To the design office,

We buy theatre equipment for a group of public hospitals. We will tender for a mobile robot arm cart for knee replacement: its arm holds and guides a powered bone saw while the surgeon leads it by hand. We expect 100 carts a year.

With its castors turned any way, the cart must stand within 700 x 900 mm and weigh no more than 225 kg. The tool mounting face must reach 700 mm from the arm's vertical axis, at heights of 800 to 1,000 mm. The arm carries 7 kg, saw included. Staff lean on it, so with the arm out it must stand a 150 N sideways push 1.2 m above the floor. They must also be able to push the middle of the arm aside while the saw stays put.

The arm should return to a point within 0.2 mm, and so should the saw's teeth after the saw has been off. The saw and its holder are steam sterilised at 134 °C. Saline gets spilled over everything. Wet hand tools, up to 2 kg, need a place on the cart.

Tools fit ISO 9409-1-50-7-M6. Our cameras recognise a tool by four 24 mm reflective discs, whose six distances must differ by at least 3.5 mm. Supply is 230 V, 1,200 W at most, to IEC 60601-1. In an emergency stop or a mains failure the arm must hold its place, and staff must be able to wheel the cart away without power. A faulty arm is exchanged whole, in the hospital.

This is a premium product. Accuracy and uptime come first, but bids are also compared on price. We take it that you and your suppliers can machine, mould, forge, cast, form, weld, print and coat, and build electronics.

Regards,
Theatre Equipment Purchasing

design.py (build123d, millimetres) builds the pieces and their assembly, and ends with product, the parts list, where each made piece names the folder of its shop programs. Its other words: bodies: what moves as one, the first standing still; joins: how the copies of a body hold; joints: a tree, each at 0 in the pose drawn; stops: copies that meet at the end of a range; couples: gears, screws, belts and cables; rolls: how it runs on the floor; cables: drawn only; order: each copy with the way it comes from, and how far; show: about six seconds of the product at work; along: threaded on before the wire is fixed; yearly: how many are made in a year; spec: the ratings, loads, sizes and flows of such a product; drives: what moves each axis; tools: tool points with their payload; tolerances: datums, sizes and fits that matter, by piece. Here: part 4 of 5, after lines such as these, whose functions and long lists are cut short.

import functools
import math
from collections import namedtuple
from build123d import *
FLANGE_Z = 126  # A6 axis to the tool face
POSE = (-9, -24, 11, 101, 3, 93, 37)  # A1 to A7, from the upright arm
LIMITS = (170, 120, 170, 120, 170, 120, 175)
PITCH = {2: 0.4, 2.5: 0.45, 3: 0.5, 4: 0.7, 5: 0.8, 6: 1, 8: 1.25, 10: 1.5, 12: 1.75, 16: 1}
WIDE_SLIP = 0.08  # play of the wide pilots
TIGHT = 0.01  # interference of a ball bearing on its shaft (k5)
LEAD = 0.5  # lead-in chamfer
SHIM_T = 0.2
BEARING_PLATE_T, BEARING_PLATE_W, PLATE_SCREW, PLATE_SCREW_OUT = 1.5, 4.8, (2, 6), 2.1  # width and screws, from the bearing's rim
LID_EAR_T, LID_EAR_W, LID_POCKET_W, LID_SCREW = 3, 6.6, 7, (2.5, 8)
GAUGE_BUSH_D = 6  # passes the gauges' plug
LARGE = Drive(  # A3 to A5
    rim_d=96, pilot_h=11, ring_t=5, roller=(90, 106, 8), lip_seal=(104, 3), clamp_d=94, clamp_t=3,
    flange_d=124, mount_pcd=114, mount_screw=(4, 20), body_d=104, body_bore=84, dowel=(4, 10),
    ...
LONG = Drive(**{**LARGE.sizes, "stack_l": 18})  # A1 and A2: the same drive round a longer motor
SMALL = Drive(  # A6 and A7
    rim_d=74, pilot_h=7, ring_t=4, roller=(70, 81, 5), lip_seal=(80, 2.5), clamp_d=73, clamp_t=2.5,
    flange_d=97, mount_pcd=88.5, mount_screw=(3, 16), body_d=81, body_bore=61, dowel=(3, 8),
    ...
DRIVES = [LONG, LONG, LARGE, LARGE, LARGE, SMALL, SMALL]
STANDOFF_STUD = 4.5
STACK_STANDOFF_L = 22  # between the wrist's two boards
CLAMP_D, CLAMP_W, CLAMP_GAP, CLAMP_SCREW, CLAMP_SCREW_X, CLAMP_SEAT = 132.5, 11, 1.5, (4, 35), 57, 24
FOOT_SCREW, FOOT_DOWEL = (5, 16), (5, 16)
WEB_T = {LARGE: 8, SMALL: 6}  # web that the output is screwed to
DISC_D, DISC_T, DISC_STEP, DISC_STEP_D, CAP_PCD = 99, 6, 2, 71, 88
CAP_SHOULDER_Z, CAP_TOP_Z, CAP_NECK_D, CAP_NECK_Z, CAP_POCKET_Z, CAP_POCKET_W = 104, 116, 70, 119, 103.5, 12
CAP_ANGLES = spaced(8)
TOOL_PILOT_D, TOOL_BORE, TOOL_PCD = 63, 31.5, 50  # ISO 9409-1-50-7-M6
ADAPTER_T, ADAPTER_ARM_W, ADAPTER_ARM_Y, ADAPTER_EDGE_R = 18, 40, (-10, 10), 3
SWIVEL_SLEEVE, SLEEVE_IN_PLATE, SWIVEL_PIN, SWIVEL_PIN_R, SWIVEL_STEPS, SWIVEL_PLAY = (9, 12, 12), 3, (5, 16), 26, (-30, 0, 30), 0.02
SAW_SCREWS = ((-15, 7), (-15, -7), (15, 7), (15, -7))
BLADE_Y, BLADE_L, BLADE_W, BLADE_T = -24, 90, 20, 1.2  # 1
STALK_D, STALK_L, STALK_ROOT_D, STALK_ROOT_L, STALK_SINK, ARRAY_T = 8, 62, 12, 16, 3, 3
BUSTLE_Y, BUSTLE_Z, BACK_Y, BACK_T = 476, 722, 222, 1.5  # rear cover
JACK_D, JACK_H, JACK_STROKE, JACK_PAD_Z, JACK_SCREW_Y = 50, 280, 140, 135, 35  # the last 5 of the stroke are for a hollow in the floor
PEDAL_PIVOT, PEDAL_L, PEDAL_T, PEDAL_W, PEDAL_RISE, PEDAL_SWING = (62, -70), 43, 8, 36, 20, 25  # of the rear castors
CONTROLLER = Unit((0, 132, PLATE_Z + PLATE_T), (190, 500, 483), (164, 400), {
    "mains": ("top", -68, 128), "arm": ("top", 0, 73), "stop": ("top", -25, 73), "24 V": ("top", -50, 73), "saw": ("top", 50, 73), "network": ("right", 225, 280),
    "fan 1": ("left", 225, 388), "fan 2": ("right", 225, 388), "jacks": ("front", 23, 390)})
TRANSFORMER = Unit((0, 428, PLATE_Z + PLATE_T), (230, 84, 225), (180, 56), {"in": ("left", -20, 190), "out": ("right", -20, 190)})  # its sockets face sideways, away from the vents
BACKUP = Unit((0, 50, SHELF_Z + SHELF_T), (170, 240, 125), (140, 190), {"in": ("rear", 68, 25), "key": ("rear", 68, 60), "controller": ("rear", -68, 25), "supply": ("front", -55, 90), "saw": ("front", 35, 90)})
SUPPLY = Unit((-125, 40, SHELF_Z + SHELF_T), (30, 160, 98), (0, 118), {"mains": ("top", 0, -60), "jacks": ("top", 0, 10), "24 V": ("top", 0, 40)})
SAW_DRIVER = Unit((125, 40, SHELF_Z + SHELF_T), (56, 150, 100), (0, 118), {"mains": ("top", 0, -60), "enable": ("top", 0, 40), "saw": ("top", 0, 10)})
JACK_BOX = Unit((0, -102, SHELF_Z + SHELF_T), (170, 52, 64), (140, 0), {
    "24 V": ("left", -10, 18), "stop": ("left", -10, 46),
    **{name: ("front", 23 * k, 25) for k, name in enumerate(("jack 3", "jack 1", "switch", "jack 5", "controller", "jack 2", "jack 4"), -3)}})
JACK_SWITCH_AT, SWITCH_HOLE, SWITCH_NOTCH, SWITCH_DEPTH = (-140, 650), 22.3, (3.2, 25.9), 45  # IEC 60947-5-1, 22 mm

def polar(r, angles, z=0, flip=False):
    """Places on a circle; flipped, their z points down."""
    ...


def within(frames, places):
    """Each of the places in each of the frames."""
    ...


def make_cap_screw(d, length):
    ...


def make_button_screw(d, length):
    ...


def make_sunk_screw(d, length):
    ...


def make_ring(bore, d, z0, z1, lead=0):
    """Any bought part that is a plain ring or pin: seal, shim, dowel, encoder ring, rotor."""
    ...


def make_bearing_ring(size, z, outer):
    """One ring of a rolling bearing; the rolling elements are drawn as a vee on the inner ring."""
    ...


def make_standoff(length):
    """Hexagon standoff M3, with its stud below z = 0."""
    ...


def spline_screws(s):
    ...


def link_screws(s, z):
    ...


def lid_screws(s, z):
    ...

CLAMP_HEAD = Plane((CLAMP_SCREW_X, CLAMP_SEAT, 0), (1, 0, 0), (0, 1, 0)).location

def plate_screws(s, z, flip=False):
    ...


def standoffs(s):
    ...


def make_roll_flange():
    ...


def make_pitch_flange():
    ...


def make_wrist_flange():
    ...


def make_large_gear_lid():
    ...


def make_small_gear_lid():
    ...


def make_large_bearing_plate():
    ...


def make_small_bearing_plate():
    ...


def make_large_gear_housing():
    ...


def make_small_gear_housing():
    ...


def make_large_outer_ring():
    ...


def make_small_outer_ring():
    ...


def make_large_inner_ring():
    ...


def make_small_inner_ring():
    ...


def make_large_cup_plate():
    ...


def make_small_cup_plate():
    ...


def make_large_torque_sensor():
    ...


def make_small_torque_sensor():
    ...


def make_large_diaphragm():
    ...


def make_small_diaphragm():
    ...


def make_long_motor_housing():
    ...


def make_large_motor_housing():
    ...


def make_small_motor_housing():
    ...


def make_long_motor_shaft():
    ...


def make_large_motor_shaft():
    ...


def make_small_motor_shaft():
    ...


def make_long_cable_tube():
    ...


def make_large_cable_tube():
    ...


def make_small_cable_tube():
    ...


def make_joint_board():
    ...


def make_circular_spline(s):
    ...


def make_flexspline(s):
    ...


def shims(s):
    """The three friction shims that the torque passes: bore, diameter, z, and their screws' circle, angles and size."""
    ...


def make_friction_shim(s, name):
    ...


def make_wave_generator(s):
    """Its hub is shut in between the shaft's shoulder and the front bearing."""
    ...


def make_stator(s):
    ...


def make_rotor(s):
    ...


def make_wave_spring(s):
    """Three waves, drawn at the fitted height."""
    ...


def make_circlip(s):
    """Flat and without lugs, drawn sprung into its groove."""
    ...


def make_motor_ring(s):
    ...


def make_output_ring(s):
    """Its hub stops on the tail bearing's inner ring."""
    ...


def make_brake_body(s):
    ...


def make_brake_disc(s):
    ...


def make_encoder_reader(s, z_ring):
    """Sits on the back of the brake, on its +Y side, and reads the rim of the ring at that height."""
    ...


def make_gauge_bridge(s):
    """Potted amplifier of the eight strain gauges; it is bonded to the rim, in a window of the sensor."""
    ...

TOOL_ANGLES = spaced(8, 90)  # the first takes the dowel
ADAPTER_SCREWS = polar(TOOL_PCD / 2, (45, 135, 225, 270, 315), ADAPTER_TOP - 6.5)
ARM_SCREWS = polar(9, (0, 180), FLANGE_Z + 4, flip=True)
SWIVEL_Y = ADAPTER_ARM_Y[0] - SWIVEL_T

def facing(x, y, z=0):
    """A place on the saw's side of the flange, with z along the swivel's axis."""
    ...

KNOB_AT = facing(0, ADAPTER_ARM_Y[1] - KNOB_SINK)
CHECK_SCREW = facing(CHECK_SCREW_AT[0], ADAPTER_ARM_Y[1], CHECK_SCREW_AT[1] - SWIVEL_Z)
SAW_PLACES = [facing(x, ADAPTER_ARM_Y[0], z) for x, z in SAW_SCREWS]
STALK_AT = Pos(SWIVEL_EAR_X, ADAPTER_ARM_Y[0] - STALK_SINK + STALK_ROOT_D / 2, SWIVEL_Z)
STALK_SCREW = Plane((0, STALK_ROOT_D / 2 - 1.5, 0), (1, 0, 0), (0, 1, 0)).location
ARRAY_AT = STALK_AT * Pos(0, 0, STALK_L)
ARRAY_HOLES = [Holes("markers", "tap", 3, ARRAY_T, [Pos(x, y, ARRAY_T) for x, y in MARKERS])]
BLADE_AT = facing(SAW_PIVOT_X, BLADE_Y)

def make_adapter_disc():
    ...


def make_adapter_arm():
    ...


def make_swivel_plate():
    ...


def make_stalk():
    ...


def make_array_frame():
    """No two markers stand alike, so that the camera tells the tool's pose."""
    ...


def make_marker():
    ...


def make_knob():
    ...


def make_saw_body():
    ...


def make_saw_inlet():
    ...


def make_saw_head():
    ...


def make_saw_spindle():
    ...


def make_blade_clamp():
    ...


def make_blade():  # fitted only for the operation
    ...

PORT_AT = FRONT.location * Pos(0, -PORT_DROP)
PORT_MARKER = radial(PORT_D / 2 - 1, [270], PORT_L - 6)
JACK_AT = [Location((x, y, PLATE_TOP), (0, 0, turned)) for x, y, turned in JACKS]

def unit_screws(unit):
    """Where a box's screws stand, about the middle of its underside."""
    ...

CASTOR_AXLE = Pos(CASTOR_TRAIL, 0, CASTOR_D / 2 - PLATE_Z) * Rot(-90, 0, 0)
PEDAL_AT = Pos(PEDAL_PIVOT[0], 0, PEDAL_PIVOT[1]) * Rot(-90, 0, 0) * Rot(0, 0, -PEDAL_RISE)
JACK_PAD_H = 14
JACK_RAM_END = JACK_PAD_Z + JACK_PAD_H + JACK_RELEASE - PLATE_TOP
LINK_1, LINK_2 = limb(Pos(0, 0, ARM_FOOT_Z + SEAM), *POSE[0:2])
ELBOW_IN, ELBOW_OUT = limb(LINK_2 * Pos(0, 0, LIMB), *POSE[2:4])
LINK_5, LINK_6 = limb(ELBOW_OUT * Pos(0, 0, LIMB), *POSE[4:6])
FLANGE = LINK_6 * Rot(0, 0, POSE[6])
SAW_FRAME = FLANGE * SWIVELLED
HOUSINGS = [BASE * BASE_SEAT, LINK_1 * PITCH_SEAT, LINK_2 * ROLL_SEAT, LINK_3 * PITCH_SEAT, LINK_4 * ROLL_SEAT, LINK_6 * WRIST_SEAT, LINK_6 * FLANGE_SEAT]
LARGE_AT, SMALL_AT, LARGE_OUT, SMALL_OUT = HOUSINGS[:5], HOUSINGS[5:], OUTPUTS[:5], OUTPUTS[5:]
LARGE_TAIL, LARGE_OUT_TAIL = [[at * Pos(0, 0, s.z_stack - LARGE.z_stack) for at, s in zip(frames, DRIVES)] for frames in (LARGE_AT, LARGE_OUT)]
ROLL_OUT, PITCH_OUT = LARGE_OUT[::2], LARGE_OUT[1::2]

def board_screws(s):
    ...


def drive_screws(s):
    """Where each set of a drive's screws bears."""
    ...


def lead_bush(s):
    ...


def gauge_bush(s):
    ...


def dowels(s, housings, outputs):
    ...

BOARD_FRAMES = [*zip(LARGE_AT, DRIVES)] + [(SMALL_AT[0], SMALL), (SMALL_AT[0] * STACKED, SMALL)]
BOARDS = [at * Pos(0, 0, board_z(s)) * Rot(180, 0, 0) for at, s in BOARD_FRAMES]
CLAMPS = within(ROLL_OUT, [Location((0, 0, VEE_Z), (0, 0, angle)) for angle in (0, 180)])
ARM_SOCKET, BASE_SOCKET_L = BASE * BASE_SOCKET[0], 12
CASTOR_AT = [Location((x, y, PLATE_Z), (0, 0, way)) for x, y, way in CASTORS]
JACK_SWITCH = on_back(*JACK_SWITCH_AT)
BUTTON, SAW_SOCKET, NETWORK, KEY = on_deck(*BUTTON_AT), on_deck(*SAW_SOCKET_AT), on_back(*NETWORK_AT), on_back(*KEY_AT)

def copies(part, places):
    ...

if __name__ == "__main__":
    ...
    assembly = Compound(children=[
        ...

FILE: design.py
        *copies(make_cap_screw(4, 12), within(FLANGE, polar(CAP_PCD / 2, CAP_ANGLES, CAP_POCKET_Z))),  # Flange screw
        # ---- output flanges and boards
        *copies(make_roll_flange(), ROLL_OUT),  # Roll flange
        *copies(make_pitch_flange(), PITCH_OUT),  # Pitch flange
        *copies(make_wrist_flange(), SMALL_OUT),  # Wrist flange
        *copies(make_cap_screw(*LARGE.link_screw), within(PITCH_OUT, link_screws(LARGE, WEB_T[LARGE]))),  # Web screw
        *copies(make_cap_screw(*SMALL.link_screw), within(SMALL_OUT, link_screws(SMALL, WEB_T[SMALL]))),  # Wrist screw
        *copies(make_joint_board(), BOARDS),  # Joint board
        *copies(make_standoff(LARGE.standoff_l), within(LARGE_TAIL, standoffs(LARGE))),  # Standoff
        *copies(make_standoff(SMALL.standoff_l), within(SMALL_AT[0], standoffs(SMALL))),  # Long standoff
        *copies(make_standoff(STACK_STANDOFF_L), within(SMALL_AT[0], board_screws(SMALL))),  # Stack standoff
        *copies(make_button_screw(3, 6), [at * place for at, s in BOARD_FRAMES[:5] + BOARD_FRAMES[6:] for place in board_screws(s)]),  # Board screw
        # ---- large drives
        *copies(make_large_gear_housing(), LARGE_AT),  # Large gear housing
        *copies(make_large_outer_ring(), LARGE_AT),  # Large outer ring
        *copies(make_large_torque_sensor(), LARGE_AT),  # Large torque sensor
        *copies(make_large_inner_ring(), within(LARGE_OUT, [Pos(0, 0, LARGE.z_clamp - LARGE.clamp_t)])),  # Large inner ring
        *copies(make_large_cup_plate(), within(LARGE_AT, [Pos(0, 0, LARGE.z_sensor + SHIM_T + LARGE.boss_t)])),  # Large cup plate
        *copies(make_circular_spline(LARGE), LARGE_OUT),  # Large circular spline
        *copies(make_flexspline(LARGE), LARGE_AT),  # Large flexspline
        *copies(make_wave_generator(LARGE), LARGE_AT),  # Large wave generator
        *copies(make_bearing_ring(LARGE.roller, LARGE.z_clamp, False), LARGE_OUT),  # Large roller inner
        *copies(make_bearing_ring(LARGE.roller, LARGE.z_clamp, True), LARGE_AT),  # Large roller outer
        *copies(make_bearing_ring(LARGE.front_bearing, LARGE.z_front, False), LARGE_AT),  # Large front bearing inner
        *copies(make_bearing_ring(LARGE.front_bearing, LARGE.z_front, True), LARGE_OUT),  # Large front bearing outer
        *copies(make_bearing_ring(LARGE.rear_bearing, LARGE.z_bearing, False), LARGE_TAIL),  # Large rear bearing inner
        *copies(make_bearing_ring(LARGE.rear_bearing, LARGE.z_bearing, True), LARGE_TAIL),  # Large rear bearing outer
        *copies(make_bearing_ring(LARGE.tail_bearing, LARGE.z_motor_ring, False), LARGE_OUT_TAIL),  # Large tail bearing inner
        *copies(make_bearing_ring(LARGE.tail_bearing, LARGE.z_motor_ring, True), LARGE_TAIL),  # Large tail bearing outer
        *copies(make_ring(LARGE.rim_d - WIDE_SLIP, LARGE.lip_seal[0], -LARGE.pilot_h - LARGE.lip_seal[1], -LARGE.pilot_h, 0.3), LARGE_AT),  # Large lip seal
        *copies(make_ring(LARGE.shaft_d, LARGE.shaft_seal[0], LARGE.z_motor, LARGE.z_motor + LARGE.shaft_seal[1], 0.3), LARGE_AT),  # Large shaft seal
        *copies(make_friction_shim(LARGE, "friction"), LARGE_AT),  # Large friction shim
        *copies(make_friction_shim(LARGE, "rim"), LARGE_AT),  # Large rim shim
        *copies(make_friction_shim(LARGE, "spline"), LARGE_OUT),  # Large spline shim
        *copies(make_large_diaphragm(), within(LARGE_AT, [Pos(0, 0, LARGE.z_sensor)])),  # Large diaphragm
        *copies(make_wave_spring(LARGE), within(LARGE_OUT, [Pos(0, 0, LARGE.z_spring)])),  # Large wave spring
        *copies(make_large_gear_lid(), LARGE_OUT),  # Large gear lid
        *copies(make_large_bearing_plate(), within(LARGE_TAIL, [Pos(0, 0, LARGE.z_floor)])),  # Large bearing plate
        *copies(make_circlip(LARGE), LARGE_TAIL),  # Large circlip
        *copies(make_sunk_screw(*LID_SCREW), within(LARGE_OUT, lid_screws(LARGE, LARGE.z_lid))),  # Large lid screw
        *copies(make_cap_screw(*PLATE_SCREW), within(LARGE_TAIL, plate_screws(LARGE, LARGE.z_floor + BEARING_PLATE_T))),  # Large plate screw
        *copies(make_long_motor_housing(), LARGE_AT[:2]),  # Long motor housing
        *copies(make_long_motor_shaft(), LARGE_AT[:2]),  # Long motor shaft
        *copies(make_long_cable_tube(), LARGE_OUT[:2]),  # Long cable tube
        *copies(make_stator(LONG), LARGE_AT[:2]),  # Long stator
        *copies(make_rotor(LONG), LARGE_AT[:2]),  # Long rotor
        *copies(make_large_motor_housing(), LARGE_AT[2:]),  # Large motor housing
        *copies(make_large_motor_shaft(), LARGE_AT[2:]),  # Large motor shaft
        *copies(make_large_cable_tube(), LARGE_OUT[2:]),  # Large cable tube
        *copies(make_stator(LARGE), LARGE_AT[2:]),  # Large stator
        *copies(make_rotor(LARGE), LARGE_AT[2:]),  # Large rotor
        *copies(make_brake_body(LARGE), LARGE_TAIL),  # Large brake
        *copies(make_brake_disc(LARGE), LARGE_TAIL),  # Large brake disc
        *copies(make_motor_ring(LARGE), LARGE_TAIL),  # Large motor ring
        *copies(make_encoder_reader(LARGE, LARGE.z_motor_ring), LARGE_TAIL),  # Large motor reader
        *copies(make_output_ring(LARGE), LARGE_OUT_TAIL),  # Large output ring
        *copies(make_encoder_reader(LARGE, LARGE.z_output_ring), within(LARGE_TAIL, [Rot(0, 0, 180)])),  # Large output reader
        *copies(make_ring(4, GAUGE_BUSH_D, 0, LARGE.motor_flange_t - 0.5), within(LARGE_AT, gauge_bush(LARGE))),  # Large gauge bush
        *copies(make_ring(0.75 * (LARGE.lead_d + 0.5), LARGE.lead_d + 0.5, 0, 5.5), within(LARGE_TAIL, lead_bush(LARGE))),  # Large lead bush
        *copies(make_gauge_bridge(LARGE), LARGE_AT),  # Large gauge bridge
        *copies(make_cap_screw(*LARGE.spline_screw), within(LARGE_OUT, spline_screws(LARGE))),  # Large spline screw
        *copies(make_cap_screw(*LARGE.cup_screw), within(LARGE_AT, drive_screws(LARGE)["cup"])),  # Large cup screw
        *copies(make_cap_screw(*LARGE.sensor_screw), within(LARGE_AT, drive_screws(LARGE)["sensor"])),  # Large sensor screw
        *copies(make_cap_screw(*LARGE.brake_screw), within(LARGE_TAIL, drive_screws(LARGE)["brake"])),  # Large brake screw
        *copies(make_button_screw(*LARGE.mount_screw), within(LARGE_AT, drive_screws(LARGE)["mount"])),  # Large mount screw
        *copies(make_sunk_screw(3, 12), within(LARGE_AT, drive_screws(LARGE)["ring"])),  # Large ring screw
        *copies(make_ring(0, LARGE.dowel[0], 0, LARGE.dowel[1]), dowels(LARGE, LARGE_AT, PITCH_OUT)),  # Large dowel
        # ---- small drives
        *copies(make_small_gear_housing(), SMALL_AT),  # Small gear housing
        *copies(make_small_outer_ring(), SMALL_AT),  # Small outer ring
        *copies(make_small_torque_sensor(), SMALL_AT),  # Small torque sensor
        *copies(make_small_inner_ring(), within(SMALL_OUT, [Pos(0, 0, SMALL.z_clamp - SMALL.clamp_t)])),  # Small inner ring
        *copies(make_small_cup_plate(), within(SMALL_AT, [Pos(0, 0, SMALL.z_sensor + SHIM_T + SMALL.boss_t)])),  # Small cup plate
        *copies(make_circular_spline(SMALL), SMALL_OUT),  # Small circular spline
        *copies(make_flexspline(SMALL), SMALL_AT),  # Small flexspline
        *copies(make_wave_generator(SMALL), SMALL_AT),  # Small wave generator
        *copies(make_bearing_ring(SMALL.roller, SMALL.z_clamp, False), SMALL_OUT),  # Small roller inner
        *copies(make_bearing_ring(SMALL.roller, SMALL.z_clamp, True), SMALL_AT),  # Small roller outer
        *copies(make_bearing_ring(SMALL.front_bearing, SMALL.z_front, False), SMALL_AT),  # Small front bearing inner
        *copies(make_bearing_ring(SMALL.front_bearing, SMALL.z_front, True), SMALL_OUT),  # Small front bearing outer
        *copies(make_bearing_ring(SMALL.rear_bearing, SMALL.z_bearing, False), SMALL_AT),  # Small rear bearing inner
        *copies(make_bearing_ring(SMALL.rear_bearing, SMALL.z_bearing, True), SMALL_AT),  # Small rear bearing outer
        *copies(make_bearing_ring(SMALL.tail_bearing, SMALL.z_motor_ring, False), SMALL_OUT),  # Small tail bearing inner
        *copies(make_bearing_ring(SMALL.tail_bearing, SMALL.z_motor_ring, True), SMALL_AT),  # Small tail bearing outer
        *copies(make_ring(SMALL.rim_d - WIDE_SLIP, SMALL.lip_seal[0], -SMALL.pilot_h - SMALL.lip_seal[1], -SMALL.pilot_h, 0.3), SMALL_AT),  # Small lip seal
        *copies(make_ring(SMALL.shaft_d, SMALL.shaft_seal[0], SMALL.z_motor, SMALL.z_motor + SMALL.shaft_seal[1], 0.3), SMALL_AT),  # Small shaft seal
        *copies(make_friction_shim(SMALL, "friction"), SMALL_AT),  # Small friction shim
        *copies(make_friction_shim(SMALL, "rim"), SMALL_AT),  # Small rim shim
        *copies(make_friction_shim(SMALL, "spline"), SMALL_OUT),  # Small spline shim
        *copies(make_small_diaphragm(), within(SMALL_AT, [Pos(0, 0, SMALL.z_sensor)])),  # Small diaphragm
        *copies(make_wave_spring(SMALL), within(SMALL_OUT, [Pos(0, 0, SMALL.z_spring)])),  # Small wave spring
        *copies(make_small_gear_lid(), SMALL_OUT),  # Small gear lid
        *copies(make_small_bearing_plate(), within(SMALL_AT, [Pos(0, 0, SMALL.z_floor)])),  # Small bearing plate
        *copies(make_circlip(SMALL), SMALL_AT),  # Small circlip
        *copies(make_sunk_screw(*LID_SCREW), within(SMALL_OUT, lid_screws(SMALL, SMALL.z_lid))),  # Small lid screw
        *copies(make_cap_screw(*PLATE_SCREW), within(SMALL_AT, plate_screws(SMALL, SMALL.z_floor + BEARING_PLATE_T))),  # Small plate screw
        *copies(make_small_motor_housing(), SMALL_AT),  # Small motor housing
        *copies(make_small_motor_shaft(), SMALL_AT),  # Small motor shaft
        *copies(make_small_cable_tube(), SMALL_OUT),  # Small cable tube
        *copies(make_stator(SMALL), SMALL_AT),  # Small stator
        *copies(make_rotor(SMALL), SMALL_AT),  # Small rotor
        *copies(make_brake_body(SMALL), SMALL_AT),  # Small brake
        *copies(make_brake_disc(SMALL), SMALL_AT),  # Small brake disc
        *copies(make_motor_ring(SMALL), SMALL_AT),  # Small motor ring
        *copies(make_encoder_reader(SMALL, SMALL.z_motor_ring), SMALL_AT),  # Small motor reader
        *copies(make_output_ring(SMALL), SMALL_OUT),  # Small output ring
        *copies(make_encoder_reader(SMALL, SMALL.z_output_ring), within(SMALL_AT, [Rot(0, 0, 180)])),  # Small output reader
        *copies(make_ring(4, GAUGE_BUSH_D, 0, SMALL.motor_flange_t - 0.5), within(SMALL_AT, gauge_bush(SMALL))),  # Small gauge bush
        *copies(make_ring(0.75 * (SMALL.lead_d + 0.5), SMALL.lead_d + 0.5, 0, 5.5), within(SMALL_AT, lead_bush(SMALL))),  # Small lead bush
        *copies(make_gauge_bridge(SMALL), SMALL_AT),  # Small gauge bridge
        *copies(make_cap_screw(*SMALL.spline_screw), within(SMALL_OUT, spline_screws(SMALL))),  # Small spline screw
        *copies(make_cap_screw(*SMALL.cup_screw), within(SMALL_AT, drive_screws(SMALL)["cup"])),  # Small cup screw
        *copies(make_cap_screw(*SMALL.sensor_screw), within(SMALL_AT, drive_screws(SMALL)["sensor"])),  # Small sensor screw
        *copies(make_cap_screw(*SMALL.brake_screw), within(SMALL_AT, drive_screws(SMALL)["brake"])),  # Small brake screw
        *copies(make_button_screw(*SMALL.mount_screw), within(SMALL_AT, drive_screws(SMALL)["mount"])),  # Small mount screw
        *copies(make_sunk_screw(3, 10), within(SMALL_AT, drive_screws(SMALL)["ring"])),  # Small ring screw
        *copies(make_ring(0, SMALL.dowel[0], 0, SMALL.dowel[1]), dowels(SMALL, SMALL_AT, SMALL_OUT)),  # Small dowel
        # ---- saw
        FLANGE * make_adapter_disc(),  # Adapter disc-1
        FLANGE * make_adapter_arm(),  # Adapter arm-1
        *copies(make_cap_screw(6, 25), within(FLANGE, ARM_SCREWS)),  # Arm screw
        *copies(make_cap_screw(6, 20), within(FLANGE, ADAPTER_SCREWS)),  # Tool screw
        FLANGE * polar(TOOL_PCD / 2, TOOL_ANGLES[:1], FLANGE_Z - 5)[0] * make_ring(0, 6, 0, 12),  # Tool dowel-1
        SAW_FRAME * make_swivel_plate(),  # Swivel plate-1
        FLANGE * facing(0, ADAPTER_ARM_Y[0] - SLEEVE_IN_PLATE) * make_ring(SWIVEL_SLEEVE[0], SWIVEL_SLEEVE[1] + TIGHT, 0, SWIVEL_SLEEVE[2], LEAD),  # Swivel sleeve-1
        FLANGE * CHECK_SCREW * make_button_screw(3, 4),  # Check screw-1
        SAW_FRAME * facing(0, SWIVEL_Y + 2, -SWIVEL_PIN_R) * make_ring(0, SWIVEL_PIN[0], 0, SWIVEL_PIN[1]),  # Index pin-1
        FLANGE * KNOB_AT * make_knob(),  # Knob-1
        SAW_FRAME * make_saw_body(),  # Saw body-1
        SAW_FRAME * make_saw_inlet(),  # Saw inlet-1
        SAW_FRAME * make_saw_head(),  # Saw head-1
        SAW_FRAME * BLADE_AT * make_saw_spindle(),  # Saw spindle-1
        *copies(make_sunk_screw(4, 16), within(SAW_FRAME, SAW_PLACES)),  # Saw screw
        SAW_FRAME * BLADE_AT * make_blade(),  # Blade-1
        SAW_FRAME * BLADE_AT * Pos(0, 0, BLADE_T) * make_blade_clamp(),  # Blade clamp-1
        SAW_FRAME * STALK_AT * make_stalk(),  # Stalk-1
        SAW_FRAME * STALK_AT * STALK_SCREW * make_cap_screw(4, 16),  # Stalk screw-1
        SAW_FRAME * ARRAY_AT * make_array_frame(),  # Array frame-1
        *copies(make_marker(), within(SAW_FRAME * ARRAY_AT, ARRAY_HOLES[0].places) + within(PORT_AT, PORT_MARKER)),  # Marker
    ])


# ================================================================ product
def made(folder, material, finish):
    return {"folder": folder, "material": material, "finish": finish}


def bought(name, material, finish, grams, threads=()):
    return {"bought": name, "material": material, "finish": finish, "grams": grams, **({"threads": threads} if threads else {})}


def screw(standard, d, length):
    return {"bought": f"{standard} M{d}x{length}"}


def stainless(part):
    """A standard part of the saw and its adapter, which are wetted with saline and sterilised in steam."""
    return {**part, "material": "stainless steel A4", "finish": "stainless steel"}


def thread(d, start, end, male=False, pitch=None):
    return {"male": male, "d": d, "pitch": pitch or PITCH[d], "from": list(start), "to": list(end)}


def sized(kind, sizes):
    return f"{kind} " + " x ".join(str(size) for size in sizes)


def feet(unit, d):
    return [thread(d, (x, y, 0), (x, y, 12)) for x, y in unit_screws(unit)]


def standoff(length):
    return bought(f"hexagon standoff M3 x {length}, male and female", "brass", "nickel", round(0.2 * length, 1),
                  [thread(3, (0, 0, 0), (0, 0, -STANDOFF_STUD), male=True), thread(3, (0, 0, length), (0, 0, length - 7))])


def wave_spring(s, grams):
    name = f"{sized('wave spring washer', s.spring[:3])}, three waves, free height {s.spring.free}, {s.spring.newtons} N at {s.spring.fitted}"
    return {**bought(name, "spring steel", "bright steel", grams), "flexible": True}


def circlip(s, grams):
    return {**bought(f"shaft circlip without lugs SW {s.rear_bearing[0]} x {s.circlip.t}, groove {s.circlip.groove}", "spring steel", "blackened steel", grams), "flexible": True}


WHITE, FRAME_GREY = "#eef0f2 paint", "#34363a paint"
# Both gears are the makers' large-bore variants, ordered with the hole patterns of these drives; the stock sets have smaller bores
LARGE_GEAR = "strain wave reducer, cup component set 25 with large bore, 160 to 1, 67 N m, peak 176 N m"
SMALL_GEAR = "strain wave reducer, short cup component set 17 with large bore, 120 to 1, 18 N m, peak 40 N m"
# The thin lip seals and shaft seals are made to order, as such joints' seals are; their lips are left undrawn
LONG_MOTOR = "frameless torque motor 70 x 18, bore 40, 48 V 8.2 A, 1.25 N m, peak 3.5 N m"
LARGE_MOTOR = "frameless torque motor 70 x 10, bore 40, 48 V 7 A, 0.75 N m, peak 2.1 N m"
SMALL_MOTOR = "frameless torque motor 50 x 8, bore 26, 48 V 3.4 A, 0.25 N m, peak 0.7 N m"
CASTOR = "twin-wheel medical castor 125, M12 x 30, 150 kg"
LOCKING_CASTOR = "twin-wheel medical castor 125 with total lock, M12 x 30, 150 kg"

JACK_SELECTOR = "sealed selector switch 22 mm, 3 positions, spring return, 2 NO"
JACK = "electric linear actuator 24 V 1.5 A, 1000 N, stroke 140, self-locking, with limit switches and a load switch set to 300 N"
STOP = "low-profile emergency stop button 22 mm, 30 mm head, latching, twist release, 3 NC"
SAW = "bone saw motor handpiece with oscillating head, brushless 36 V 150 W, 12000 strokes a minute"
PAD_THREAD = [thread(10, (0, 0, JACK_PAD_H), (0, 0, JACK_PAD_H + 20), male=True)]
PIECES = {
    "Base plate": made("base_plate", "mild steel S235", FRAME_GREY),
    "Post": made("post", "mild steel S235", FRAME_GREY),
    "Shelf": made("shelf", "mild steel S235", FRAME_GREY),
    "Arm plate": made("arm_plate", "mild steel S235", FRAME_GREY),
    "Stub": made("stub", "mild steel S235", FRAME_GREY),
    "Front bar": made("front_bar", "mild steel S235", FRAME_GREY),
    "Upright": made("upright", "mild steel S235", FRAME_GREY),
    "Tab": made("tab", "mild steel S235", FRAME_GREY),
    "Ballast": made("ballast", "mild steel S235", FRAME_GREY),
    "Ballast bolt": screw("ISO4762", 8, 25),
    "Castor stem": bought(CASTOR, "zinc steel", "zinc steel", 220, [thread(12, (0, 0, 0), (0, 0, 30), male=True)]),
    "Castor hood": bought(CASTOR, "PA6-GF30", "light grey plastic", 480),
    "Castor wheels": bought(CASTOR, "PA6 with polyurethane treads", "#3c3e42 plastic", 650),
    "Locking castor stem": bought(LOCKING_CASTOR, "zinc steel", "zinc steel", 240, [thread(12, (0, 0, 0), (0, 0, 30), male=True)]),
    "Locking castor hood": bought(LOCKING_CASTOR, "PA6-GF30", "light grey plastic", 520),
    "Locking castor wheels": bought(LOCKING_CASTOR, "PA6 with polyurethane treads", "#3c3e42 plastic", 650),
    "Locking castor pedal": bought(LOCKING_CASTOR, "PA6-GF30", "#3c3e42 plastic", 25),
    "Castor nut": {"bought": "ISO7040 M12"},
    "Jack": bought(JACK, "aluminium", "aluminium", 1350, [thread(6, (0, y, 0), (0, y, 12)) for y in (-JACK_SCREW_Y, JACK_SCREW_Y)]),
    "Jack ram": bought(JACK, "stainless steel", "bright steel", 450, [thread(10, (0, 0, JACK_RAM_END), (0, 0, JACK_RAM_END + 24))]),
    "Jack pad": bought("levelling pad 56, swivel stud M10 x 20 with hexagon and locking patch, rubber sole", "PA6-GF30", "black plastic", 60, PAD_THREAD),
    "Nose foot": bought("levelling foot 130 x 30, swivel stud M10 x 20 with hexagon and locking patch, rubber sole", "steel", "black paint", 220, PAD_THREAD),
    "Floor screw": screw("ISO4762", 6, 20),
    "Controller": bought("robot controller, 19 inch, 230 V 1 kVA, 48 V 13 A and 24 V 1 A out, two-channel stop relay with instant and 0.3 s delayed contactors, brake chopper 400 W, CAN FD",
                         "steel sheet", "#2b2d31 paint", 23000, feet(CONTROLLER, 6)),
    "Transformer": bought("medical isolating transformer 230 V 1.6 kVA, cased, with mains filter and thermal cut-out", "steel sheet", "light grey paint", 17000, feet(TRANSFORMER, 6)),
    "Backup supply": bought("uninterruptible supply 230 V 1.5 kVA, with protected battery behind a rear door, three outlets and remote on/off input", "steel sheet", "black paint", 11000, feet(BACKUP, 5)),
    "Low voltage supply": bought("medical mains unit 230 V to 24 V, 200 W, cased, with three sockets", "steel sheet", "aluminium", 480, feet(SUPPLY, 5)),
    "Saw driver": bought("saw motor driver 230 V in, 36 V 5 A out, with stop input", "steel sheet", "aluminium", 900, feet(SAW_DRIVER, 5)),
    "Jack box": bought("actuator control box 24 V 8 A, five channels, with inputs for a hand switch, a stop contact and a release to lift, and a status output", "PC-ABS V0", "light grey plastic", 420, feet(JACK_BOX, 5)),
    "Shelf screw": screw("ISO4762", 5, 12),
    "Earth screw": screw("ISO4762", 5, 12),
    "Cover earth screw": screw("ISO7380", 5, 10),
    "Cover earth nut": {"bought": "ISO4032 M5"},
    "Toothed washer": bought("toothed lock washer M5", "spring steel", "zinc steel", 0.4),
    "Earth lug": bought("ring terminal M5, 2.5 mm2", "tinned copper", "tin", 0.6),
    "Deck": made("deck", "ABS", WHITE),
    "Rivet nut": bought("blind rivet nut M4, flat head, sheet 0.5-3, steel", "zinc steel", "zinc steel", 1.4, [thread(4, (0, 0, -5.5), (0, 0, -10))]),
    "Hatch gasket": made("hatch_gasket", "foam", "#55585c rubber"),
    "Hatch": made("hatch", "aluminium 5052-H32", WHITE),
    "Hatch screw": screw("ISO7380", 4, 16),
    "Collar": made("collar", "PA12", WHITE),
    "Apron": made("apron", "silicone", "#eef0f2 rubber"),
    "Deck gasket": made("deck_gasket", "foam", "#55585c rubber"),
    "Ledge gasket": made("ledge_gasket", "foam", "#55585c rubber"),
    "Front shell": made("front_shell", "ABS", WHITE),
    "Shell block": made("shell_block", "ABS", "white plastic"),
    "Block screw": {"bought": "TAPPING 4.2x25"},
    "Shell screw": bought("slotted panel screw M8 x 12, head 20", "stainless steel", "stainless steel", 11, [thread(8, (0, 0, 0), (0, 0, -12), male=True)]),
    "Right panel": made("right_panel", "ABS", WHITE),
    "Left panel": made("left_panel", "ABS", WHITE),
    "Panel screw": screw("ISO7380", 5, 8),
    "Right trim": made("right_trim", "ABS", "#85878f paint"),
    "Left trim": made("left_trim", "ABS", "#85878f paint"),
    "Rail": made("rail", "aluminium 6063-T6", "#24344f paint"),
    "Rail post": made("rail_post", "aluminium 7075-T6", "#24344f paint"),
    "Rail screw": screw("ISO10642", 8, 80),
    "Rear cover": made("rear_cover", "steel DC01", WHITE),
    "Rear screw": screw("ISO7380", 5, 10),
    "Fan": bought("axial fan 92 x 92 x 25, 24 V 2 W, 87 m3/h", "PBT", "black plastic", 95),
    "Fan screw": screw("ISO7380", 4, 35),
    "Fan nut": {"bought": "ISO10511 M4"},
    "Mains inlet": bought("IEC appliance inlet with switch and fuse, C14, 10 A, screwed", "PA6 V0", "black plastic", 30),
    "Inlet screw": screw("ISO10642", 3, 10),
    "Inlet nut": {"bought": "ISO10511 M3"},
    "Network socket": bought("keyed push-pull panel socket, 8 poles, M16 x 1", "brass", "nickel", 28, [thread(16, (0, 0, 0), (0, 0, -22), male=True, pitch=1)]),
    "Power key": bought("piezo on/off key with ring lamp, 24 V, IP68, M16 x 1", "stainless steel", "stainless steel", 22, [thread(16, (0, 0, 0), (0, 0, -22), male=True)]),
    "Saw socket": bought("sealed keyed push-pull panel socket, 3 poles 12 A and 5 signals, M16 x 1", "brass", "nickel", 28, [thread(16, (0, 0, 0), (0, 0, -22), male=True)]),
    "Socket nut": bought("panel nut M16 x 1", "brass", "nickel", 3, [thread(16, (0, 0, 0), (0, 0, 3), pitch=1)]),
    "Stop button": bought(STOP, "PA6", "black plastic", 25, [thread(22, (0, 0, 0), (0, 0, -46), male=True, pitch=1)]),
    "Stop head": bought(STOP, "PA6", "#d01824 plastic", 10),
    "Jack switch": bought(JACK_SELECTOR, "PA6", "black plastic", 35, [thread(22, (0, 0, -BACK_T), (0, 0, -SWITCH_DEPTH), male=True, pitch=1)]),
    "Jack switch handle": bought(JACK_SELECTOR, "PA6", "black plastic", 7),
    "Button nut": bought("panel nut M22 x 1", "PA6", "black plastic", 2, [thread(22, (0, 0, 0), (0, 0, 4), pitch=1)]),
    "Port": made("port", "stainless steel 303", "stainless steel"),
    "Port bolt": screw("ISO4762", 8, 30),
    "Tray bracket": made("tray_bracket", "stainless steel 304", "stainless steel"),
    "Port cap": made("port_cap", "aluminium 6061-T6", "#55565c paint"),
    "Port screw": screw("ISO4762", 3, 12),
    "Tray wall": made("tray_wall", "aluminium 5052-H32", "aluminium"),
    "Tray floor": made("tray_floor", "aluminium 5052-H32", "aluminium"),
    "Tray screw": screw("ISO7380", 4, 6),
    "Arm base": made("arm_base", "aluminium A356", WHITE),
    "Base bolt": screw("ISO4762", 8, 30),
    "Base pin": {"bought": "ISO2338 6x20"},
    "Roll link": made("roll_link", "aluminium A356", WHITE),
    "Shoulder link": made("shoulder_link", "aluminium A356", WHITE),
    "Elbow link": made("elbow_link", "aluminium A356", WHITE),
    "Forearm link": made("forearm_link", "aluminium A356", WHITE),
    "Wrist housing": made("wrist_housing", "aluminium A356", WHITE),
    "Link gasket": made("link_gasket", "foam", "#55585c rubber"),
    "Link cover": made("link_cover", "PC-ABS", WHITE),
    "Link cover screw": screw("ISO4762", 4, 10),
    "Forearm gasket": made("forearm_gasket", "foam", "#55585c rubber"),
    "Forearm cover": made("forearm_cover", "PA12", WHITE),
    "Forearm cover screw": screw("ISO4762", 3, 10),
    "Wrist gasket": made("wrist_gasket", "foam", "#55585c rubber"),
    "Wrist cover": made("wrist_cover", "PA12", WHITE),
    "Wrist cover screw": screw("ISO4762", 4, 10),
    "Band": made("band", "aluminium 5052-H32", "#aeb2ba paint"),
    "Band screw": screw("ISO7380", 3, 5),
    "Wrist band": made("wrist_band", "stainless steel 304", "stainless steel"),
    "Foot ring": made("foot_ring", "aluminium 7075-T6", "aluminium"),
    "Foot screw": screw("ISO10642", *FOOT_SCREW),
    "Foot dowel": {"bought": "ISO2338 %dx%d" % FOOT_DOWEL},
    "Foot clamp": made("foot_clamp", "aluminium 7075-T6", "aluminium"),
    "Clamp screw": screw("ISO4762", *CLAMP_SCREW),
    "Arm socket": bought("keyed screw-in hybrid socket, 2 poles 15 A and 4 signals, M16 x 1", "brass", "nickel", 20, [thread(16, (0, 0, 0), (0, 0, -BASE_SOCKET_L), male=True)]),
    "Grip bracket": made("grip_bracket", "aluminium 6061-T6", "#b9bdc4 paint"),
    "Grip bracket screw": screw("ISO4762", 5, 16),
    "Grip": made("grip", "aluminium 6061-T6", "#b9bdc4 paint"),
    "Grip screw": screw("ISO4762", 8, 40),
    "Flange disc": made("flange_disc", "aluminium 7075-T6", "aluminium"),
    "Tool flange": made("tool_flange", "aluminium 7075-T6", "aluminium"),
    "Flange screw": screw("ISO4762", 4, 12),
    "Roll flange": made("roll_flange", "aluminium 7075-T6", "aluminium"),
    "Pitch flange": made("pitch_flange", "aluminium 7075-T6", "aluminium"),
    "Wrist flange": made("wrist_flange", "aluminium 7075-T6", "aluminium"),
    "Web screw": screw("ISO4762", *LARGE.link_screw),
    "Wrist screw": screw("ISO4762", *SMALL.link_screw),
    "Joint board": made("joint_board", "FR4", "green"),
    "Standoff": standoff(LARGE.standoff_l),
    "Long standoff": standoff(SMALL.standoff_l),
    "Stack standoff": standoff(STACK_STANDOFF_L),
    "Board screw": screw("ISO7380", 3, 6),
    "Large gear housing": made("large_gear_housing", "aluminium 6061-T6", "aluminium"),
    "Large outer ring": made("large_outer_ring", "aluminium 7075-T6", "aluminium"),
    "Large torque sensor": made("large_torque_sensor", "aluminium 7075-T6", "aluminium"),
    "Large inner ring": made("large_inner_ring", "steel C45", "bright steel"),
    "Large cup plate": made("large_cup_plate", "steel C45", "bright steel"),
    "Large circular spline": bought(LARGE_GEAR, "ductile iron", "grey steel", 185),
    "Large flexspline": bought(LARGE_GEAR, "alloy steel", "bright steel", 70),
    "Large wave generator": bought(LARGE_GEAR, "bearing steel", "bright steel", 135),
    "Large roller inner": bought(sized("crossed roller bearing", LARGE.roller), "bearing steel", "bright steel", 60),
    "Large roller outer": bought(sized("crossed roller bearing", LARGE.roller), "bearing steel", "bright steel", 70),
    "Large front bearing inner": bought(sized("sealed ball bearing 6804,", LARGE.front_bearing), "bearing steel", "bright steel", 8),
    "Large front bearing outer": bought(sized("sealed ball bearing 6804,", LARGE.front_bearing), "bearing steel", "bright steel", 10),
    "Large rear bearing inner": bought(sized("sealed ball bearing 6706,", LARGE.rear_bearing), "bearing steel", "bright steel", 3),
    "Large rear bearing outer": bought(sized("sealed ball bearing 6706,", LARGE.rear_bearing), "bearing steel", "bright steel", 4),
    "Large tail bearing inner": bought(sized("shielded ball bearing 6702,", LARGE.tail_bearing), "bearing steel", "bright steel", 1.5),
    "Large tail bearing outer": bought(sized("shielded ball bearing 6702,", LARGE.tail_bearing), "bearing steel", "bright steel", 2),
    "Large lip seal": bought(sized("rotary lip seal", (LARGE.rim_d, *LARGE.lip_seal)), "rubber NBR", "black rubber", 6),
    "Large shaft seal": bought(sized("rotary shaft seal", (LARGE.shaft_d, *LARGE.shaft_seal)), "rubber FKM", "black rubber", 2),
    "Large friction shim": bought(sized("diamond friction shim", (LARGE.boss_bore + 1, LARGE.boss_d, SHIM_T)), "steel", "grey steel", 1.5),
    "Large rim shim": bought(sized("diamond friction shim", (*shims(LARGE)["rim"][:2], SHIM_T)), "steel", "grey steel", 3),
    "Large spline shim": bought(sized("diamond friction shim", (*shims(LARGE)["spline"][:2], SHIM_T)), "steel", "grey steel", 3),
    "Large diaphragm": made("large_diaphragm", "rubber NBR", "black rubber"),
    "Large wave spring": wave_spring(LARGE, 0.74),
    "Large gear lid": made("large_gear_lid", "aluminium 7075-T6", "aluminium"),
    "Large bearing plate": made("large_bearing_plate", "stainless steel 304", "stainless steel"),
    "Large circlip": circlip(LARGE, 2.5),
    "Large lid screw": screw("ISO10642", *LID_SCREW),
    "Large plate screw": screw("ISO4762", *PLATE_SCREW),
    "Long motor housing": made("long_motor_housing", "aluminium 6061-T6", "aluminium"),
    "Long motor shaft": made("long_motor_shaft", "alloy steel 42CrMo4", "bright steel"),
    "Long cable tube": made("long_cable_tube", "aluminium 6061-T6", "aluminium"),
    "Long stator": bought(LONG_MOTOR, "laminated silicon steel, potted copper", "copper", 272),
    "Long rotor": bought(LONG_MOTOR, "steel ring with neodymium magnets", "nickel", 112),
    "Large motor housing": made("large_motor_housing", "aluminium 6061-T6", "aluminium"),
    "Large motor shaft": made("large_motor_shaft", "alloy steel 42CrMo4", "bright steel"),
    "Large cable tube": made("large_cable_tube", "aluminium 6061-T6", "aluminium"),
    "Large stator": bought(LARGE_MOTOR, "laminated silicon steel, potted copper", "copper", 190),
    "Large rotor": bought(LARGE_MOTOR, "steel ring with neodymium magnets", "nickel", 65),
    "Large brake": bought("spring-applied brake 1.2 N m, 48 V 6 W, bore 27, 56 x 13", "steel, copper coil", "blackened steel", 135),
    "Large brake disc": bought("spring-applied brake 1.2 N m, 48 V 6 W, bore 27, 56 x 13", "steel with friction lining", "grey steel", 20),
    "Large motor ring": bought("magnetic encoder ring and reader 41, 16384 steps, 3.3 V", "steel with magnetised rim", "blackened steel", 18),
    "Large motor reader": bought("magnetic encoder ring and reader 41, 16384 steps, 3.3 V", "aluminium housing, potted", "aluminium", 9),
    "Large output ring": bought("magnetic encoder ring and reader 41, absolute 18 bit, 3.3 V", "steel with magnetised rim", "blackened steel", 18),
    "Large output reader": bought("magnetic encoder ring and reader 41, absolute 18 bit, 3.3 V", "aluminium housing, potted", "aluminium", 9),
    "Large gauge bush": bought(sized("slit silicone sleeve bush", (GAUGE_BUSH_D, LARGE.motor_flange_t - 0.5)), "silicone", "black rubber", 0.07),
    "Large lead bush": bought(sized("silicone sleeve bush", (LARGE.lead_d + 0.5, 5.5)), "silicone", "black rubber", 0.05),
    "Large gauge bridge": bought("strain gauge bridge with amplifier, two channels, 3.3 V ratiometric, 200 N m", "epoxy", "green plastic", 1),
    "Large spline screw": screw("ISO4762", *LARGE.spline_screw),
    "Large cup screw": screw("ISO4762", *LARGE.cup_screw),
    "Large sensor screw": screw("ISO4762", *LARGE.sensor_screw),
    "Large brake screw": screw("ISO4762", *LARGE.brake_screw),
    "Large mount screw": screw("ISO7380", *LARGE.mount_screw),
    "Large ring screw": screw("ISO10642", 3, 12),
    "Large dowel": {"bought": "ISO2338 %dx%d" % LARGE.dowel},
    "Small gear housing": made("small_gear_housing", "aluminium 6061-T6", "aluminium"),
    "Small outer ring": made("small_outer_ring", "aluminium 7075-T6", "aluminium"),
    "Small torque sensor": made("small_torque_sensor", "aluminium 7075-T6", "aluminium"),
    "Small inner ring": made("small_inner_ring", "steel C45", "bright steel"),
    "Small cup plate": made("small_cup_plate", "steel C45", "bright steel"),
    "Small circular spline": bought(SMALL_GEAR, "ductile iron", "grey steel", 55),
    "Small flexspline": bought(SMALL_GEAR, "alloy steel", "bright steel", 25),
    "Small wave generator": bought(SMALL_GEAR, "bearing steel", "bright steel", 40),
    "Small roller inner": bought(sized("crossed roller bearing", SMALL.roller), "bearing steel", "bright steel", 22),
    "Small roller outer": bought(sized("crossed roller bearing", SMALL.roller), "bearing steel", "bright steel", 25),
    "Small front bearing inner": bought(sized("sealed ball bearing 6802,", SMALL.front_bearing), "bearing steel", "bright steel", 3),
    "Small front bearing outer": bought(sized("sealed ball bearing 6802,", SMALL.front_bearing), "bearing steel", "bright steel", 4),
    "Small rear bearing inner": bought(sized("sealed ball bearing 6704,", SMALL.rear_bearing), "bearing steel", "bright steel", 2),
    "Small rear bearing outer": bought(sized("sealed ball bearing 6704,", SMALL.rear_bearing), "bearing steel", "bright steel", 2),
    "Small tail bearing inner": bought(sized("shielded ball bearing 6700,", SMALL.tail_bearing), "bearing steel", "bright steel", 0.8),
    "Small tail bearing outer": bought(sized("shielded ball bearing 6700,", SMALL.tail_bearing), "bearing steel", "bright steel", 1.1),
    "Small lip seal": bought(sized("rotary lip seal", (SMALL.rim_d, *SMALL.lip_seal)), "rubber NBR", "black rubber", 3),
    "Small shaft seal": bought(sized("rotary shaft seal", (SMALL.shaft_d, *SMALL.shaft_seal)), "rubber FKM", "black rubber", 1),
    "Small friction shim": bought(sized("diamond friction shim", (SMALL.boss_bore + 1, SMALL.boss_d, SHIM_T)), "steel", "grey steel", 1),
    "Small rim shim": bought(sized("diamond friction shim", (*shims(SMALL)["rim"][:2], SHIM_T)), "steel", "grey steel", 2),
    "Small spline shim": bought(sized("diamond friction shim", (*shims(SMALL)["spline"][:2], SHIM_T)), "steel", "grey steel", 1.7),
    "Small diaphragm": made("small_diaphragm", "rubber NBR", "black rubber"),
    "Small wave spring": wave_spring(SMALL, 0.34),
    "Small gear lid": made("small_gear_lid", "aluminium 7075-T6", "aluminium"),
    "Small bearing plate": made("small_bearing_plate", "stainless steel 304", "stainless steel"),
    "Small circlip": circlip(SMALL, 1),
    "Small lid screw": screw("ISO10642", *LID_SCREW),
    "Small plate screw": screw("ISO4762", *PLATE_SCREW),
    "Small motor housing": made("small_motor_housing", "aluminium 6061-T6", "aluminium"),
    "Small motor shaft": made("small_motor_shaft", "alloy steel 42CrMo4", "bright steel"),
    "Small cable tube": made("small_cable_tube", "aluminium 6061-T6", "aluminium"),
    "Small stator": bought(SMALL_MOTOR, "laminated silicon steel, potted copper", "copper", 83),
    "Small rotor": bought(SMALL_MOTOR, "steel ring with neodymium magnets", "nickel", 32),
    "Small brake": bought("spring-applied brake 0.4 N m, 48 V 4 W, bore 19, 44 x 11", "steel, copper coil", "blackened steel", 72),
    "Small brake disc": bought("spring-applied brake 0.4 N m, 48 V 4 W, bore 19, 44 x 11", "steel with friction lining", "grey steel", 10),
    "Small motor ring": bought("magnetic encoder ring and reader 28, 10240 steps, 3.3 V", "steel with magnetised rim", "blackened steel", 9),
    "Small motor reader": bought("magnetic encoder ring and reader 28, 10240 steps, 3.3 V", "aluminium housing, potted", "aluminium", 5),
    "Small output ring": bought("magnetic encoder ring and reader 28, absolute 18 bit, 3.3 V", "steel with magnetised rim", "blackened steel", 9),
    "Small output reader": bought("magnetic encoder ring and reader 28, absolute 18 bit, 3.3 V", "aluminium housing, potted", "aluminium", 5),
    "Small gauge bush": bought(sized("slit silicone sleeve bush", (GAUGE_BUSH_D, SMALL.motor_flange_t - 0.5)), "silicone", "black rubber", 0.07),
    "Small lead bush": bought(sized("silicone sleeve bush", (SMALL.lead_d + 0.5, 5.5)), "silicone", "black rubber", 0.02),
    "Small gauge bridge": bought("strain gauge bridge with amplifier, two channels, 3.3 V ratiometric, 50 N m", "epoxy", "green plastic", 1),
    "Small spline screw": screw("ISO4762", *SMALL.spline_screw),
    "Small cup screw": screw("ISO4762", *SMALL.cup_screw),
    "Small sensor screw": screw("ISO4762", *SMALL.sensor_screw),
    "Small brake screw": screw("ISO4762", *SMALL.brake_screw),
    "Small mount screw": screw("ISO7380", *SMALL.mount_screw),
    "Small ring screw": screw("ISO10642", 3, 10),
    "Small dowel": {"bought": "ISO2338 %dx%d" % SMALL.dowel},
    "Adapter disc": made("adapter_disc", "aluminium 7075-T6", "#17181b anodised"),
    "Adapter arm": made("adapter_arm", "aluminium 7075-T6", "#17181b anodised"),
    "Arm screw": stainless(screw("ISO4762", 6, 25)),
    "Tool screw": stainless(screw("ISO4762", 6, 20)),
    "Tool dowel": stainless({"bought": "ISO2338 6x12"}),
    "Swivel plate": made("swivel_plate", "stainless steel 304", "stainless steel"),
    "Swivel sleeve": bought(sized("hardened and ground dowel sleeve, outside m6,", SWIVEL_SLEEVE), "stainless steel", "bright steel", 4.5),
    "Check screw": stainless(screw("ISO7380", 3, 4)),
    "Index pin": stainless({"bought": "ISO2338 %dx%d" % SWIVEL_PIN}),
    "Knob": bought("wing screw M8 x 28 with collar 32 and locking patch", "stainless steel", "stainless steel", 55, [thread(8, (0, 0, 0), (0, 0, -28), male=True)]),
    "Saw body": bought(SAW, "aluminium", "#17181b paint", 720, [thread(4, facing(x, SWIVEL_Y, z).position, facing(x, SWIVEL_Y - 8, z).position) for x, z in SAW_SCREWS]),
    "Saw inlet": bought(SAW, "stainless steel", "stainless steel", 3),
    "Saw head": bought(SAW, "stainless steel", "stainless steel", 190),
    "Saw spindle": bought(SAW, "stainless steel", "bright steel", 22, [thread(5, (0, 0, 0), (0, 0, -9))]),
    "Saw screw": stainless(screw("ISO10642", 4, 16)),
    "Blade": made("blade", "stainless steel 420", "stainless steel"),
    "Blade clamp": bought("blade clamping screw M5 x 8, head 22", "stainless steel", "stainless steel", 14, [thread(5, (0, 0, 0), (0, 0, -8), male=True)]),
    "Stalk": made("stalk", "stainless steel 304", "stainless steel"),
    "Stalk screw": stainless(screw("ISO4762", 4, 16)),
    "Array frame": made("array_frame", "stainless steel 304", "stainless steel"),
    "Marker": bought("reflective disc marker 24, M3", "PC", "white plastic", 2, [thread(3, (0, 0, 0), (0, 0, -ARRAY_T), male=True)]),
}


def one(name, k=0, count=1):
    """The names of the k-th set of that many copies."""
    return [f"{name}-{k * count + n + 1}" for n in range(count)]


def each(*names):
    return [f"{name}-1" for name in names]


def spot(frame, x=0, y=0, z=0):
    return [round(v, 3) for v in (frame * Pos(x, y, z)).position]


def way(frame, x=0, y=0, z=1):
    return [round(v, 6) for v in ((frame * Pos(x, y, z)).position - frame.position).normalized()]


def put(names, frame=Location(), toward=(0, 0, 1), travel=60):
    return {"put": names, "from": way(frame, *toward), "travel": travel}


def singly(names, places, travel=40):
    return [put([name], place, travel=travel) for name, place in zip(names, places)]


BELOW, BEHIND, AHEAD = (0, 0, -1), (0, 1, 0), (0, -1, 0)
AXES = ["A1", "A2", "A3", "A4", "A5", "A6", "A7"]
LINKS = ["cart", "link 1", "link 2", "link 3", "link 4", "link 5", "link 6", "flange"]
HOUSING_ON = ["cart", "link 1", "link 2", "link 3", "link 4", "link 6", "link 6"]
OUTPUT_ON = ["link 1", "link 2", "link 3", "link 4", "link 5", "link 5", "flange"]
OUTPUT_FLANGES = ["Roll flange-1", "Pitch flange-1", "Roll flange-2", "Pitch flange-2", "Roll flange-3", "Wrist flange-1", "Wrist flange-2"]
JOINT_FRAMES = [(LINK_1, (0, 0, 1)), (LINK_2, (1, 0, 0)), (ELBOW_IN, (0, 0, 1)), (ELBOW_OUT, (1, 0, 0)), (LINK_5, (0, 0, 1)), (LINK_6, (1, 0, 0)), (FLANGE, (0, 0, 1))]
# The gears set the rated torques, which are those for full life at 2000 rpm: level with the saw it holds 93 N m, under the 108 that this gear may average.
# A1, A2 and A5 reach their top speeds at part load: their motors give full torque to 89, 89 and 130 degrees a second.
RATED, PEAK, SPEED = (67, 67, 67, 67, 67, 18, 18), (176, 176, 110, 110, 110, 40, 40), (98, 98, 100, 130, 140, 180, 180)

bodies = {name: [] for name in LINKS}
joins, joints, couples, drives, stops, drive_steps = [], [], [], [], [], []


def drive_parts(axis):
    """Names the copies of one axis's drive."""
    size, k = ("Large", axis) if axis < 5 else ("Small", axis - 5)
    motor, m = ("Long", axis) if axis < 2 else (size, axis - 2 if axis < 5 else k)
    by_length = ("stator", "rotor", "motor housing", "motor shaft", "cable tube")
    return lambda *names, count=1: [copy for name in names for copy in (one(f"{motor} {name}", m) if name in by_length else one(f"{size} {name}", k, count))]


for axis, name in enumerate(AXES):
    s, at, of, flange = DRIVES[axis], HOUSINGS[axis], drive_parts(axis), OUTPUT_FLANGES[axis]
    output_dowel = {1: ["Large dowel-6"], 3: ["Large dowel-7"], 5: ["Small dowel-3"], 6: ["Small dowel-4"]}.get(axis, [])
    board = [f"Joint board-{axis + 1}", *one("Standoff", axis, 3), *one("Board screw", axis, 3)] if axis < 5 else []
    bodies[HOUSING_ON[axis]] += (of("gear housing", "outer ring", "roller outer", "lip seal", "dowel", "torque sensor", "gauge bridge", "diaphragm", "shaft seal", "friction shim", "rim shim", "flexspline", "cup plate",
                                    "motor housing", "lead bush", "gauge bush", "stator", "rear bearing outer", "bearing plate", "brake", "motor reader", "output reader")
                                 + of("ring screw", "plate screw", "brake screw", count=4) + of("cup screw", count=s.screws) + of("sensor screw", count=6) + of("mount screw", count=8) + board)
    bodies[OUTPUT_ON[axis]] += [flange, *output_dowel, *of("gear lid", "cable tube", "wave spring", "front bearing outer", "tail bearing inner", "roller inner", "spline shim", "circular spline", "inner ring", "output ring"),
                                *of("spline screw", count=s.screws), *of("lid screw", count=len(s.ear_angles))]
    bodies[f"{name} rotor"] = of("motor shaft", "rotor", "wave generator", "front bearing inner", "rear bearing inner", "circlip", "tail bearing outer", "brake disc", "motor ring")
    # Pins, seals and bushes are sold oversize for their seats, and are drawn at the nominal size
    joins += [[*of(a, b), "glue"] for a, b in (("stator", "motor housing"), ("rotor", "motor shaft"), ("gauge bridge", "torque sensor"), ("diaphragm", "torque sensor"))]
    # The encoders' rings are bonded against their shoulders with a medium retaining compound, which yields to a puller
    joins += [[*of(a, b), "glue"] for a, b in (("motor ring", "motor shaft"), ("output ring", "cable tube"))]
    joins += [[*of(a, b), "press"] for a, b in (
        ("wave generator", "motor shaft"), ("front bearing inner", "motor shaft"), ("rear bearing inner", "motor shaft"), ("tail bearing inner", "cable tube"),
        ("lead bush", "motor housing"), ("gauge bush", "motor housing"), ("lip seal", "outer ring"), ("shaft seal", "torque sensor"), ("dowel", "gear housing"), ("cable tube", "gear lid"))]
    joins += [[part, flange, "press"] for part in output_dowel]
    frame, direction = JOINT_FRAMES[axis]
    joints += [{"name": name, "type": "hinge", "on": LINKS[axis], "moves": LINKS[axis + 1], "at": spot(at), "axis": way(frame, *direction), "range": [-LIMITS[axis] - POSE[axis], LIMITS[axis] - POSE[axis]]},
               {"name": f"{name} rotor", "type": "hinge", "on": HOUSING_ON[axis], "moves": f"{name} rotor", "at": spot(at, z=s.z_stack), "axis": way(at)}]
    # The flexspline is held and the circular spline drives, which makes the ratio one more.
    couples.append({"follows": f"{name} rotor", "drive": name, "ratio": (s.ratio + 1) * (-1 if name == "A4" else 1), "between": of("wave generator", "circular spline"), "unit": True})
    drives.append({"joint": name, "by": of("stator", "rotor"), "rated": RATED[axis], "peak": PEAK[axis], "speed": SPEED[axis], "brake": True})
    front, rear = (lambda names, at=at: put(names, at, travel=130)), (lambda names, at=at: put(names, at, BELOW, 130))
    # The gear goes together as its maker asks: the round flexspline into the circular spline, and then the wave generator into both, turning slowly and in plain view.
    # The brake and the motor's encoder ring are on the shaft by then, so a bench supply holds the brake open for the wave generator.
    drive_steps.append([
        {"group": f"{name} shaft", "steps": [{"put": of("motor shaft")}, front(of("rotor"))]},
        {"group": f"{name} core", "steps": [{"put": of("torque sensor")}, rear(of("shaft seal", "gauge bridge")), front(of("diaphragm", "friction shim")), front(of("flexspline")), front(of("cup plate")),
                                            rear(of("cup screw", count=s.screws))]},
        {"group": f"{name} motor", "steps": [{"put": of("motor housing")}, rear(of("lead bush")), front(of("gauge bush")), front(of("rear bearing inner", "rear bearing outer")), front(of("bearing plate")),
                                             front(of("plate screw", count=4)), front(of("stator")), front([f"@{name} shaft"]), rear(of("circlip")),
                                             rear(of("brake", "brake disc")), rear(of("motor ring")), rear(of("motor reader", "output reader")), rear(of("brake screw", count=4))]},
        {"group": f"{name} lid", "steps": [{"put": of("gear lid")}, front(of("cable tube")), rear(of("wave spring"))]},
        {"group": name, "steps": [
            {"put": [flange]}, *[front([dowel]) for dowel in output_dowel], rear(of("spline shim")), rear(of("roller inner", "roller outer")), rear(of("circular spline")),
            rear(of("inner ring")), rear(of("spline screw", count=s.screws)), rear(of("gear housing")), rear(of("dowel")), front(of("outer ring")), front(of("ring screw", count=4)), front(of("lip seal")),
            rear(of("rim shim")), rear([f"@{name} core"]), rear([f"@{name} motor"]), rear(of("sensor screw", count=6)),
            front(of("wave generator")), front(of("front bearing inner", "front bearing outer")), front([f"@{name} lid"]), front(of("lid screw", count=len(s.ear_angles))),
            rear(of("tail bearing inner", "tail bearing outer")), rear(of("output ring")), *([rear(board[1:4]), rear(board[:1]), rear(board[4:])] if board else [])]}])


def mount(axis):
    """The steps that build a drive and screw it into its link."""
    return [*drive_steps[axis], put([f"@{AXES[axis]}"], HOUSINGS[axis], travel=140), put(drive_parts(axis)("mount screw", count=8), HOUSINGS[axis], travel=40)]


def foot(k, link):
    """The steps that bolt a link's ring to its foot, and clamp that on a roll drive."""
    at, halves = ROLL_OUT[k], CLAMPS[2 * k:]
    return [{"group": f"foot {k + 1}", "steps": [{"put": [link]}, put(one("Foot ring", k), at, BELOW), put(one("Foot dowel", k), at, BELOW), put(one("Foot screw", k, 8), at, BELOW)]},
            put([f"@foot {k + 1}"], at, travel=30), *[put([name], half, BEHIND, 80) for name, half in zip(one("Foot clamp", k, 2), halves)],
            *singly(one("Clamp screw", k, 2), within(halves, [CLAMP_HEAD]), 60)]


def web(k, link):
    return [put([link], PITCH_OUT[k], travel=40), put(one("Web screw", k, 8), PITCH_OUT[k], travel=80)]


def closed(name, k, link, cover):
    at = link * cover.plane.location
    return [put(one(f"{name} gasket", k), at, travel=90), put(one(f"{name} cover", k), at, travel=90), put(one(f"{name} cover screw", k, 3), at, travel=90)]


for k, link in enumerate(("Roll link-1", "Roll link-2", "Forearm link-1")):
    bodies[f"link {2 * k + 1}"] += [link, *one("Foot ring", k), *one("Foot dowel", k), *one("Foot screw", k, 8), *one("Foot clamp", k, 2), *one("Clamp screw", k, 2)]
    joins += [[*one("Foot dowel", k), *one("Foot ring", k), "press"], *[[half, *one(lip, k), "clamp"] for half in one("Foot clamp", k, 2) for lip in ("Roll flange", "Foot ring")]]
for k, link in enumerate(("Shoulder link-1", "Elbow link-1")):
    bodies[f"link {2 * k + 2}"] += [link, *one("Web screw", k, 8), *one("Link gasket", k), *one("Link cover", k), *one("Link cover screw", k, 3), *one("Band", k, 2), *one("Band screw", k, 4)]
bodies["link 4"] += [*each("Grip bracket", "Grip", "Grip screw"), *one("Grip bracket screw", 0, 2)]
bodies["link 5"] += [*each("Forearm gasket", "Forearm cover"), *one("Wrist screw", 0, 6), *one("Forearm cover screw", 0, 3)]
bodies["link 6"] += [*each("Wrist housing", "Wrist gasket", "Wrist cover", "Wrist band"), *one("Wrist cover screw", 0, 3), "Joint board-6", "Joint board-7",
                     *one("Long standoff", 0, 3), *one("Stack standoff", 0, 3), *one("Board screw", 5, 3)]
bodies["flange"] += [*each("Flange disc", "Tool flange", "Adapter disc", "Adapter arm", "Tool dowel", "Swivel sleeve", "Check screw", "Swivel plate", "Index pin", "Knob"),
                     *each("Saw body", "Saw inlet", "Saw head", "Stalk", "Stalk screw", "Array frame"),
                     *one("Wrist screw", 1, 6), *one("Flange screw", 0, 8), *one("Arm screw", 0, 2), *one("Tool screw", 0, 5), *one("Saw screw", 0, 4), *one("Marker", 0, 4)]
bodies["blade"] = each("Saw spindle", "Blade", "Blade clamp")
bodies["stop button"] = ["Stop head-1"]
bodies["jack switch"] = ["Jack switch handle-1"]
joints += [{"name": "blade", "type": "hinge", "on": "flange", "moves": "blade", "at": spot(SAW_FRAME * BLADE_AT), "axis": way(SAW_FRAME * BLADE_AT), "range": [-4, 4]},
           {"name": "stop", "type": "slide", "on": "cart", "moves": "stop button", "at": spot(BUTTON), "axis": way(BUTTON), "range": [-4, 0], "holds_by": each("Stop head", "Stop button")},
           {"name": "jack switch", "type": "hinge", "on": "cart", "moves": "jack switch", "at": spot(JACK_SWITCH), "axis": way(JACK_SWITCH), "range": [-45, 45], "holds_by": each("Jack switch handle", "Jack switch")}]
drives.append({"joint": "blade", "by": each("Saw head", "Saw spindle"), "rated": 2, "peak": 5, "speed": 3200})
stops += [{"joint": "stop", "at": end, "between": each("Stop head", "Stop button")} for end in (-4, 0)]
for k, pad in enumerate([*one("Jack pad", 0, 4), "Nose foot-1"]):
    jack = f"jack {k + 1}"
    bodies[jack] = [*one("Jack ram", k), pad]
    joints.append({"name": jack, "type": "slide", "on": "cart", "moves": jack, "at": spot(JACK_AT[k]), "axis": [0, 0, -1], "range": [0, JACK_STROKE]})
    drives.append({"joint": jack, "by": one("Jack", k) + one("Jack ram", k), "rated": 1000, "peak": 1500, "speed": 12})
    stops += [{"joint": jack, "at": end, "between": one("Jack ram", k) + one("Jack", k)} for end in (0, JACK_STROKE)]
CASTOR_PARTS = [{part: f"{kind} {part}-{k}" for part in parts} for kind, parts in (("Castor", ("stem", "hood", "wheels")), ("Locking castor", ("stem", "hood", "wheels", "pedal"))) for k in (1, 2)]
for k, parts in enumerate(CASTOR_PARTS):
    castor, wheels, pedal = f"castor {k + 1}", f"wheels {k + 1}", f"pedal {k + 1}"
    bodies.update({castor: [parts["hood"]], wheels: [parts["wheels"]]})
    joints += [{"name": castor, "type": "hinge", "on": "cart", "moves": castor, "at": spot(CASTOR_AT[k], z=-30), "axis": [0, 0, 1]},
               {"name": wheels, "type": "hinge", "on": castor, "moves": wheels, "at": spot(CASTOR_AT[k] * CASTOR_AXLE), "axis": way(CASTOR_AT[k] * CASTOR_AXLE)}]
    if "pedal" in parts:
        bodies[pedal], pivot = [parts["pedal"]], CASTOR_AT[k] * PEDAL_AT
        joints.append({"name": pedal, "type": "hinge", "on": castor, "moves": pedal, "at": spot(pivot), "axis": way(pivot), "range": [0, PEDAL_SWING], "holds_by": [parts["pedal"], parts["hood"]]})
    joins += [[f"Post-{k + 1}", plate, "weld"] for plate in each("Base plate", "Shelf", "Arm plate")]  # MAG fillet welds

joins += [[f"Tab-{k + 1}", "Base plate-1" if k % 5 < 3 else "Shelf-1", "weld"] for k in range(10)]
